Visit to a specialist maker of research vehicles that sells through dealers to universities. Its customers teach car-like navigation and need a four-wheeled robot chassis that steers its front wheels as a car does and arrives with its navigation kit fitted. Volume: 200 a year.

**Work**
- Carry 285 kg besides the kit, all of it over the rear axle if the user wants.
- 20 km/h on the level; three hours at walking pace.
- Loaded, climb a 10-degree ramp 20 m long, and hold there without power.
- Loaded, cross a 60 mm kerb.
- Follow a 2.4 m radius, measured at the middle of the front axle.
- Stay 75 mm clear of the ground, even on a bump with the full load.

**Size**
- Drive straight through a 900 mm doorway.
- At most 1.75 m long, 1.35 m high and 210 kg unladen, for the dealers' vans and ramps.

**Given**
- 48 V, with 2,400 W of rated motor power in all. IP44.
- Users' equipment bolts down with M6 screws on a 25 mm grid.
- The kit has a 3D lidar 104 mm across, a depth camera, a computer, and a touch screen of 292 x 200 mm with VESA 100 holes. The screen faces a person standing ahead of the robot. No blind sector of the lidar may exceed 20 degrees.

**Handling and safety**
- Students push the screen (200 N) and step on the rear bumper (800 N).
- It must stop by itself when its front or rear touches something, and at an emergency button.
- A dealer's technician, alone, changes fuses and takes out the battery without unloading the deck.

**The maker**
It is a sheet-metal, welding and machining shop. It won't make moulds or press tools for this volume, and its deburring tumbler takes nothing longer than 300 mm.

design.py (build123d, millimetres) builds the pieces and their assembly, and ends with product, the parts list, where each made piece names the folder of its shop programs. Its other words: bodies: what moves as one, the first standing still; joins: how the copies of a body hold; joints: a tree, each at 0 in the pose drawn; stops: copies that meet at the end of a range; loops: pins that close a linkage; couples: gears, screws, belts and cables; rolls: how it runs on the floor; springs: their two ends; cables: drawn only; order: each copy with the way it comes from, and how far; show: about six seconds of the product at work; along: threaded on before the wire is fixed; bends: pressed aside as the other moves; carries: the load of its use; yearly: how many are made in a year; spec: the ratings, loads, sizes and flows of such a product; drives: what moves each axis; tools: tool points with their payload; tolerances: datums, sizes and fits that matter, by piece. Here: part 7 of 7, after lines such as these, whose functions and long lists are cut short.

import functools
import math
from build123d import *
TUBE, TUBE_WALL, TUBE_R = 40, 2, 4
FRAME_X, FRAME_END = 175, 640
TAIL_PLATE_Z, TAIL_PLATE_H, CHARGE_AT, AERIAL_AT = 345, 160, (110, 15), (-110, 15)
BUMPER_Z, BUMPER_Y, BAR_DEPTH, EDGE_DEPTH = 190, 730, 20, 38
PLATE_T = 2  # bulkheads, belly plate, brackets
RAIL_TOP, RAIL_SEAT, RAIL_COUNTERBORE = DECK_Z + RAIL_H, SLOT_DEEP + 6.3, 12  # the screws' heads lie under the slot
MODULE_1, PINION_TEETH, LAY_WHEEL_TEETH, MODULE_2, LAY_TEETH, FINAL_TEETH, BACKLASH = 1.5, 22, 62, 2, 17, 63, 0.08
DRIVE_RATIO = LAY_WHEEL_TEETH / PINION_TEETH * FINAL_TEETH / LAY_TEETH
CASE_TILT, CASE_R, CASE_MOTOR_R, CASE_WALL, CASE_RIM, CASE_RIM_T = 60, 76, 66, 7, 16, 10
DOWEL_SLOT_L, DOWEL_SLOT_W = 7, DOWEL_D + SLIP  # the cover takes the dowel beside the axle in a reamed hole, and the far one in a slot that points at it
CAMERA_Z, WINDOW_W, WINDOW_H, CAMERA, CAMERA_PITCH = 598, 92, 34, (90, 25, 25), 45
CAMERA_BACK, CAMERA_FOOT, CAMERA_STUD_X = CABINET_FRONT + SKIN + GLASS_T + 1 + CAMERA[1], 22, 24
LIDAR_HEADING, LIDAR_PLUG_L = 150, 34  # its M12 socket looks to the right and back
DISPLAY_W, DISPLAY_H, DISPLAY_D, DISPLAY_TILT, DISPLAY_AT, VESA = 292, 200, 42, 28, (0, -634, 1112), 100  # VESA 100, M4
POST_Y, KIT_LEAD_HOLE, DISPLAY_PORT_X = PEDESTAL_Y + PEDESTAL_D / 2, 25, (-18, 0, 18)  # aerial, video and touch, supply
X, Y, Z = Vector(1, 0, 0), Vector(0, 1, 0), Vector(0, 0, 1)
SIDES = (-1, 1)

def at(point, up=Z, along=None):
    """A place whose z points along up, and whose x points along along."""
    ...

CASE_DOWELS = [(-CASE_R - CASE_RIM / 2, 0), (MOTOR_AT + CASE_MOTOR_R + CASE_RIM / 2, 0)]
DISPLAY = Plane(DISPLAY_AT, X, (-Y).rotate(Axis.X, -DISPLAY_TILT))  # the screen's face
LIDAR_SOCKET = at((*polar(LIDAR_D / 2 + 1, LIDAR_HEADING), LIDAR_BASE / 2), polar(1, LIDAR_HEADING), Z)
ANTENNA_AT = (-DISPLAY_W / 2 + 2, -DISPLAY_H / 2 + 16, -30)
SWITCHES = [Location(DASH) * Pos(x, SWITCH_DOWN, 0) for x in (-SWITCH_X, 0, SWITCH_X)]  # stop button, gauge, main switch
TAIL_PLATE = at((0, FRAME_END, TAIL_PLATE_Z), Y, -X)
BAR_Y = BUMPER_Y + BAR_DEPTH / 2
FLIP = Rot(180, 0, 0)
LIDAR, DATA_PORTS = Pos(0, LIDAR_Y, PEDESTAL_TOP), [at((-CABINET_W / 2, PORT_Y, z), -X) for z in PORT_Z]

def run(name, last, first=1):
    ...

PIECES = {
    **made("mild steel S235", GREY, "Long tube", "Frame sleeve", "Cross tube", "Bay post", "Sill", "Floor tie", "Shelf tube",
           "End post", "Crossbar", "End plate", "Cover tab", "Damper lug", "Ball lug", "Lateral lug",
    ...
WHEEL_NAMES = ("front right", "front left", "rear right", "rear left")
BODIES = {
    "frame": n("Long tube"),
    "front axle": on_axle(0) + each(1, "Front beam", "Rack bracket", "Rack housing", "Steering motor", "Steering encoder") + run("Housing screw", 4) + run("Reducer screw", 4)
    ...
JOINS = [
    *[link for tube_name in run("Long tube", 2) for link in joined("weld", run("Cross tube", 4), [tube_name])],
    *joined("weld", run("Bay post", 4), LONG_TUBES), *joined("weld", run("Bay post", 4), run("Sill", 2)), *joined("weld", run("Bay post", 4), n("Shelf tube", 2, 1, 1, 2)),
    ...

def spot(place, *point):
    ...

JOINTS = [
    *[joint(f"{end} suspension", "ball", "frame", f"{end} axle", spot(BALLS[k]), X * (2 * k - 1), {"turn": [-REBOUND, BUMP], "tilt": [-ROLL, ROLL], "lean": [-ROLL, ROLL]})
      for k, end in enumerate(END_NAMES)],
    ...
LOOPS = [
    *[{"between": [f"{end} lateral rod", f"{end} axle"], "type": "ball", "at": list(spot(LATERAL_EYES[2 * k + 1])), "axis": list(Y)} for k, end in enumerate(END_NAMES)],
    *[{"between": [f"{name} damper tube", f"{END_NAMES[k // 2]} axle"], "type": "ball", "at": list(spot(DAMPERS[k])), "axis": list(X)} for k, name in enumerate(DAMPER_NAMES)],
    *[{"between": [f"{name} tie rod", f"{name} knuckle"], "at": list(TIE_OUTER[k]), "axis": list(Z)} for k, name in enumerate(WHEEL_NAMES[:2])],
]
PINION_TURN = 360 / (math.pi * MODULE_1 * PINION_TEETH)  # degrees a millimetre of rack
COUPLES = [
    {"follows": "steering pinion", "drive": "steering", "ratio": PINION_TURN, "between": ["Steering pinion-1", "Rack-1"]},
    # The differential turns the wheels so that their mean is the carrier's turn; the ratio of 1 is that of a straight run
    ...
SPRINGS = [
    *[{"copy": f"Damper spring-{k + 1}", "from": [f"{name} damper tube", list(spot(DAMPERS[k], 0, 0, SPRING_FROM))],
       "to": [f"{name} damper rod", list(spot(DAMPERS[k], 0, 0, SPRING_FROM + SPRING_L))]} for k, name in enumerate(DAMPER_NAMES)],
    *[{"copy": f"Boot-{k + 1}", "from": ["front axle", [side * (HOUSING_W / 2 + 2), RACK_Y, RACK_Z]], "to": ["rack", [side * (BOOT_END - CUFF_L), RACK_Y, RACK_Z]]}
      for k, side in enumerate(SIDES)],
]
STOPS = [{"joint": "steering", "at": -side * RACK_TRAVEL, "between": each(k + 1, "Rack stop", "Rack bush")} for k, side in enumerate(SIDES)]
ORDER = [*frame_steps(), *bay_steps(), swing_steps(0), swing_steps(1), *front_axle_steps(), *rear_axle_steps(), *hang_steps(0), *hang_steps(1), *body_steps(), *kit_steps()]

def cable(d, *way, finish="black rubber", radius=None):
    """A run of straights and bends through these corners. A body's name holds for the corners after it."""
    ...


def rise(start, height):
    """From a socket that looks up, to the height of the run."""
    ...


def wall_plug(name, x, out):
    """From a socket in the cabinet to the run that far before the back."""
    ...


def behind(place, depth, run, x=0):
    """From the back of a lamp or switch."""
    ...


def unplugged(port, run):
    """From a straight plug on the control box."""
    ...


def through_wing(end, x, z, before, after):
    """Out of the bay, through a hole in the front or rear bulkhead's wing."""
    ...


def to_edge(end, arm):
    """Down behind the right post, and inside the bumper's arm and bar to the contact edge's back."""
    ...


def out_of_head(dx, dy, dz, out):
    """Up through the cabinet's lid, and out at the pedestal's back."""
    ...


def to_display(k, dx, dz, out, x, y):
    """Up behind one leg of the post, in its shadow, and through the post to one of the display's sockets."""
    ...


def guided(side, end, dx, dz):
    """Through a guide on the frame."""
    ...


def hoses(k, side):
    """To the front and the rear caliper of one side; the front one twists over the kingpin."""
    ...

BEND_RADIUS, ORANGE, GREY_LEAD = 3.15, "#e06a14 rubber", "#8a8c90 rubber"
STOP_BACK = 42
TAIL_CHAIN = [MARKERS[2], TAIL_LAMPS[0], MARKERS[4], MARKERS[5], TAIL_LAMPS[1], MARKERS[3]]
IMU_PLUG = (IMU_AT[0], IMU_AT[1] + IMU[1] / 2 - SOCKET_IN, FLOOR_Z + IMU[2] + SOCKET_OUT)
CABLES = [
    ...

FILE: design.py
    cable(4, *unplugged("tail lamps", 13), *through_wing(1, -255, 408, 9, 8), (-171, 246, 445), (-134, 319, 471), *guided(-1, 1, -3.5, 4), (-140, 530, 450), (-230, 560, 448),
          *behind(TAIL_CHAIN[0], 18, 30, -3)[::-1]),
    cable(4, *unplugged("rear edge", 17), *through_wing(1, -252, 401, 8, 14), (-175, 300, 432), (-148, 342, 444), *guided(-1, 1, 3, -4), (-130, 540, 440), *to_edge(1, FRAME_X)),
    cable(5, *unplugged("stop", 18), *through_wing(1, -247, 399, 60, 8), (-156, 241, 432), (-132, 333, 456), *guided(-1, 1, 4, 3), (-100, 545, 440), *behind(SWITCHES[0], STOP_BACK, 22)[::-1]),
    cable(4, *unplugged("dash", 15), *through_wing(1, 246, 460, 28, 26), (164, 287, 442), (146, 324, 440), *guided(1, 1, -4, 2), (103, 516, 461), (100, 580, 443),
          *behind(SWITCHES[2], STOP_BACK, 20, 4)[::-1]),
    cable(3, *unplugged("aerial", 19), (255, 55, 430), *through_wing(1, 238, 471, 56, 13), (173, 226, 442), (148, 265, 450), *guided(1, 1, 3, -2), (121, 533, 440), (115, 574, 405),
          *behind(TAIL_PLATE * Pos(*AERIAL_AT, PLATE_T), 12, 20)[::-1]),

    # In the cabinet, and up the display post
    cable(4, *wall_plug("Kit fuse block", -18, 65), *wall_plug("Lidar box", 14, 65)[::-1]),
    cable(4, *wall_plug("Kit fuse block", 0, 73), *wall_plug("Computer", 70, 73)[::-1]),
    cable(4, *wall_plug("Kit fuse block", 9, 77), *wall_plug("Router", 30, 77)[::-1]),
    cable(3, *wall_plug("Kit fuse block", 18, 81), *wall_plug("CAN adapter", 12, 42)[::-1], finish=GREY_LEAD),
    cable(4, *wall_plug("Computer", -75, 77), *wall_plug("CAN adapter", -10, 40)[::-1], finish=GREY_LEAD),
    cable(4, *wall_plug("Computer", -55, 79), *wall_plug("Router", 10, 45)[::-1], finish=GREY_LEAD),
    cable(4, *wall_plug("Router", -10, 76), *wall_plug("Lidar box", -14, 54)[::-1], finish=GREY_LEAD),
    cable(4, *wall_plug("Computer", -35, 74), *rise(IMU_PLUG, 570)[::-1], finish=GREY_LEAD),
    cable(4, *wall_plug("Computer", -15, 79), (60, -647, 622), *behind(at((CAMERA[0] / 2, CAMERA_BACK - 12, CAMERA_Z), -X), 0, 25)[::-1], finish=GREY_LEAD),
    cable(4, *wall_plug("Computer", 50, 84), *behind(DATA_PORTS[0], 20, 25)[::-1], finish=GREY_LEAD),
    cable(4, *wall_plug("Router", -30, 45), (58, -609, 659), *behind(DATA_PORTS[1], 20, 25)[::-1], finish=GREY_LEAD),
    cable(5, *wall_plug("Lidar box", 0, 55), *out_of_head(-4, 4, -4, 26), (-100, POST_Y + 14, 896), *behind(LIDAR * LIDAR_SOCKET * FLIP, LIDAR_PLUG_L, 30)[::-1]),
    cable(5, *wall_plug("Computer", 10, 77), *out_of_head(4, -4, 4, 16), *to_display(1, 2, -4, 16, 35, 16), finish=GREY_LEAD),
    cable(3, *wall_plug("Router", 40, 42), (-9, -630, 799), *out_of_head(-4, -4, 4, 12), *to_display(0, -4, 2, 12, -35, 22)),
    cable(4, *wall_plug("Kit fuse block", -9, 66), (-72, -640, 679), *out_of_head(4, 4, -4, 17), *to_display(2, 4, 3, 16, 37, 22)),
    cable(1.4, *[spot(Location(DISPLAY) * Pos(ANTENNA_AT), x, 0, 0) for x in (-7, 40)]),
    *[hose for k, side in enumerate(SIDES) for hose in hoses(k, side)],
]

# Geared for 23 km/h. The rated torque holds 9 degrees empty and 3 laden; 10 degrees laden take 185 N m, for a minute at most, and a 60 step laden takes a run-up of 0.6 m/s
AXLE_TORQUE = DRIVE_RATIO * 0.95  # at the two wheels together, for 1 N m of the motor
PINION_R = MODULE_1 * PINION_TEETH / 2000

product = {
    "name": "Ackermann navigation robot",
    "yearly": 200,
    "pieces": PIECES, "bodies": BODIES, "joins": JOINS, "joints": JOINTS, "stops": STOPS, "loops": LOOPS, "couples": COUPLES, "springs": SPRINGS, "cables": CABLES, "order": ORDER,
    "drives": [
        {"joint": "rear drive", "by": ["Motor stator-1", "Motor rotor-1"], "rated": round(6.4 * AXLE_TORQUE),
         "peak": round(25 * AXLE_TORQUE), "speed": round(3000 * 6 / DRIVE_RATIO), "brake": True},
        {"joint": "steering", "by": ["Steering motor-1", "Steering shaft-1"], "rated": round(25 / PINION_R, -2),
         "peak": round(50 / PINION_R, -2), "speed": round(3000 * 6 / 64 / PINION_TURN), "brake": False}],
    "rolls": {"along": [0, -1, 0], "wheels": [[f"{name} wheel", f"Tyre-{k + 1}"] for k, name in enumerate(WHEEL_NAMES)],
              "driven_by": "rear left wheel"},
    "bends": [[f"Boot-{k + 1}", f"Tie eye-{2 * k + 1}"] for k in range(2)]  # the bellows fold as the rack brings their cuffs in, ahead of the tie rods' eyes
    + [[f"Bump stop-{k + 1}", f"Damper tube-{k + 1}"] for k in range(4)],
    "tolerances": {"Cover case": {"features": [{"at": [CASE_DOWELS[1][0], side * DOWEL_SLOT_W / 2, CASE_RIM_T / 2], "place": 0.015} for side in SIDES]}},  # the flanks of the dowel's slot
    "tools": [{"on": "Deck rail-1", "at": [0, 0, RAIL_TOP], "payload_kg": 285}],  # 300 kg less the kit
    "carries": [{"on": run("Deck rail", 2), "newtons": 2800}],
    "spec": {"size": [820, 1600, 1200], "volts": 48, "watts": 2400, "ip": 44,
             "grams": 171000,  # 156 kg for the chassis, and an estimated 15 kg for the kit
             "loads": [{"on": "Display case-1", "newtons": 200, "way": list(Y), "at": list(DISPLAY_AT)},  # a hand's push
                       {"on": "Rear bar-1", "newtons": 800, "way": list(-Z), "at": [0, BAR_Y, BUMPER_Z + TUBE / 2]}]},  # a foot on the bumper
    "show": [{"move": {"rear drive": 200}, "seconds": 1.6}, {"move": {"steering": 36}, "seconds": 0.8},
             {"move": {"steering": -36}, "seconds": 1.2}, {"move": {"steering": 0}, "seconds": 0.6},
             {"move": {"rear drive": 0}, "seconds": 1.6}],
}
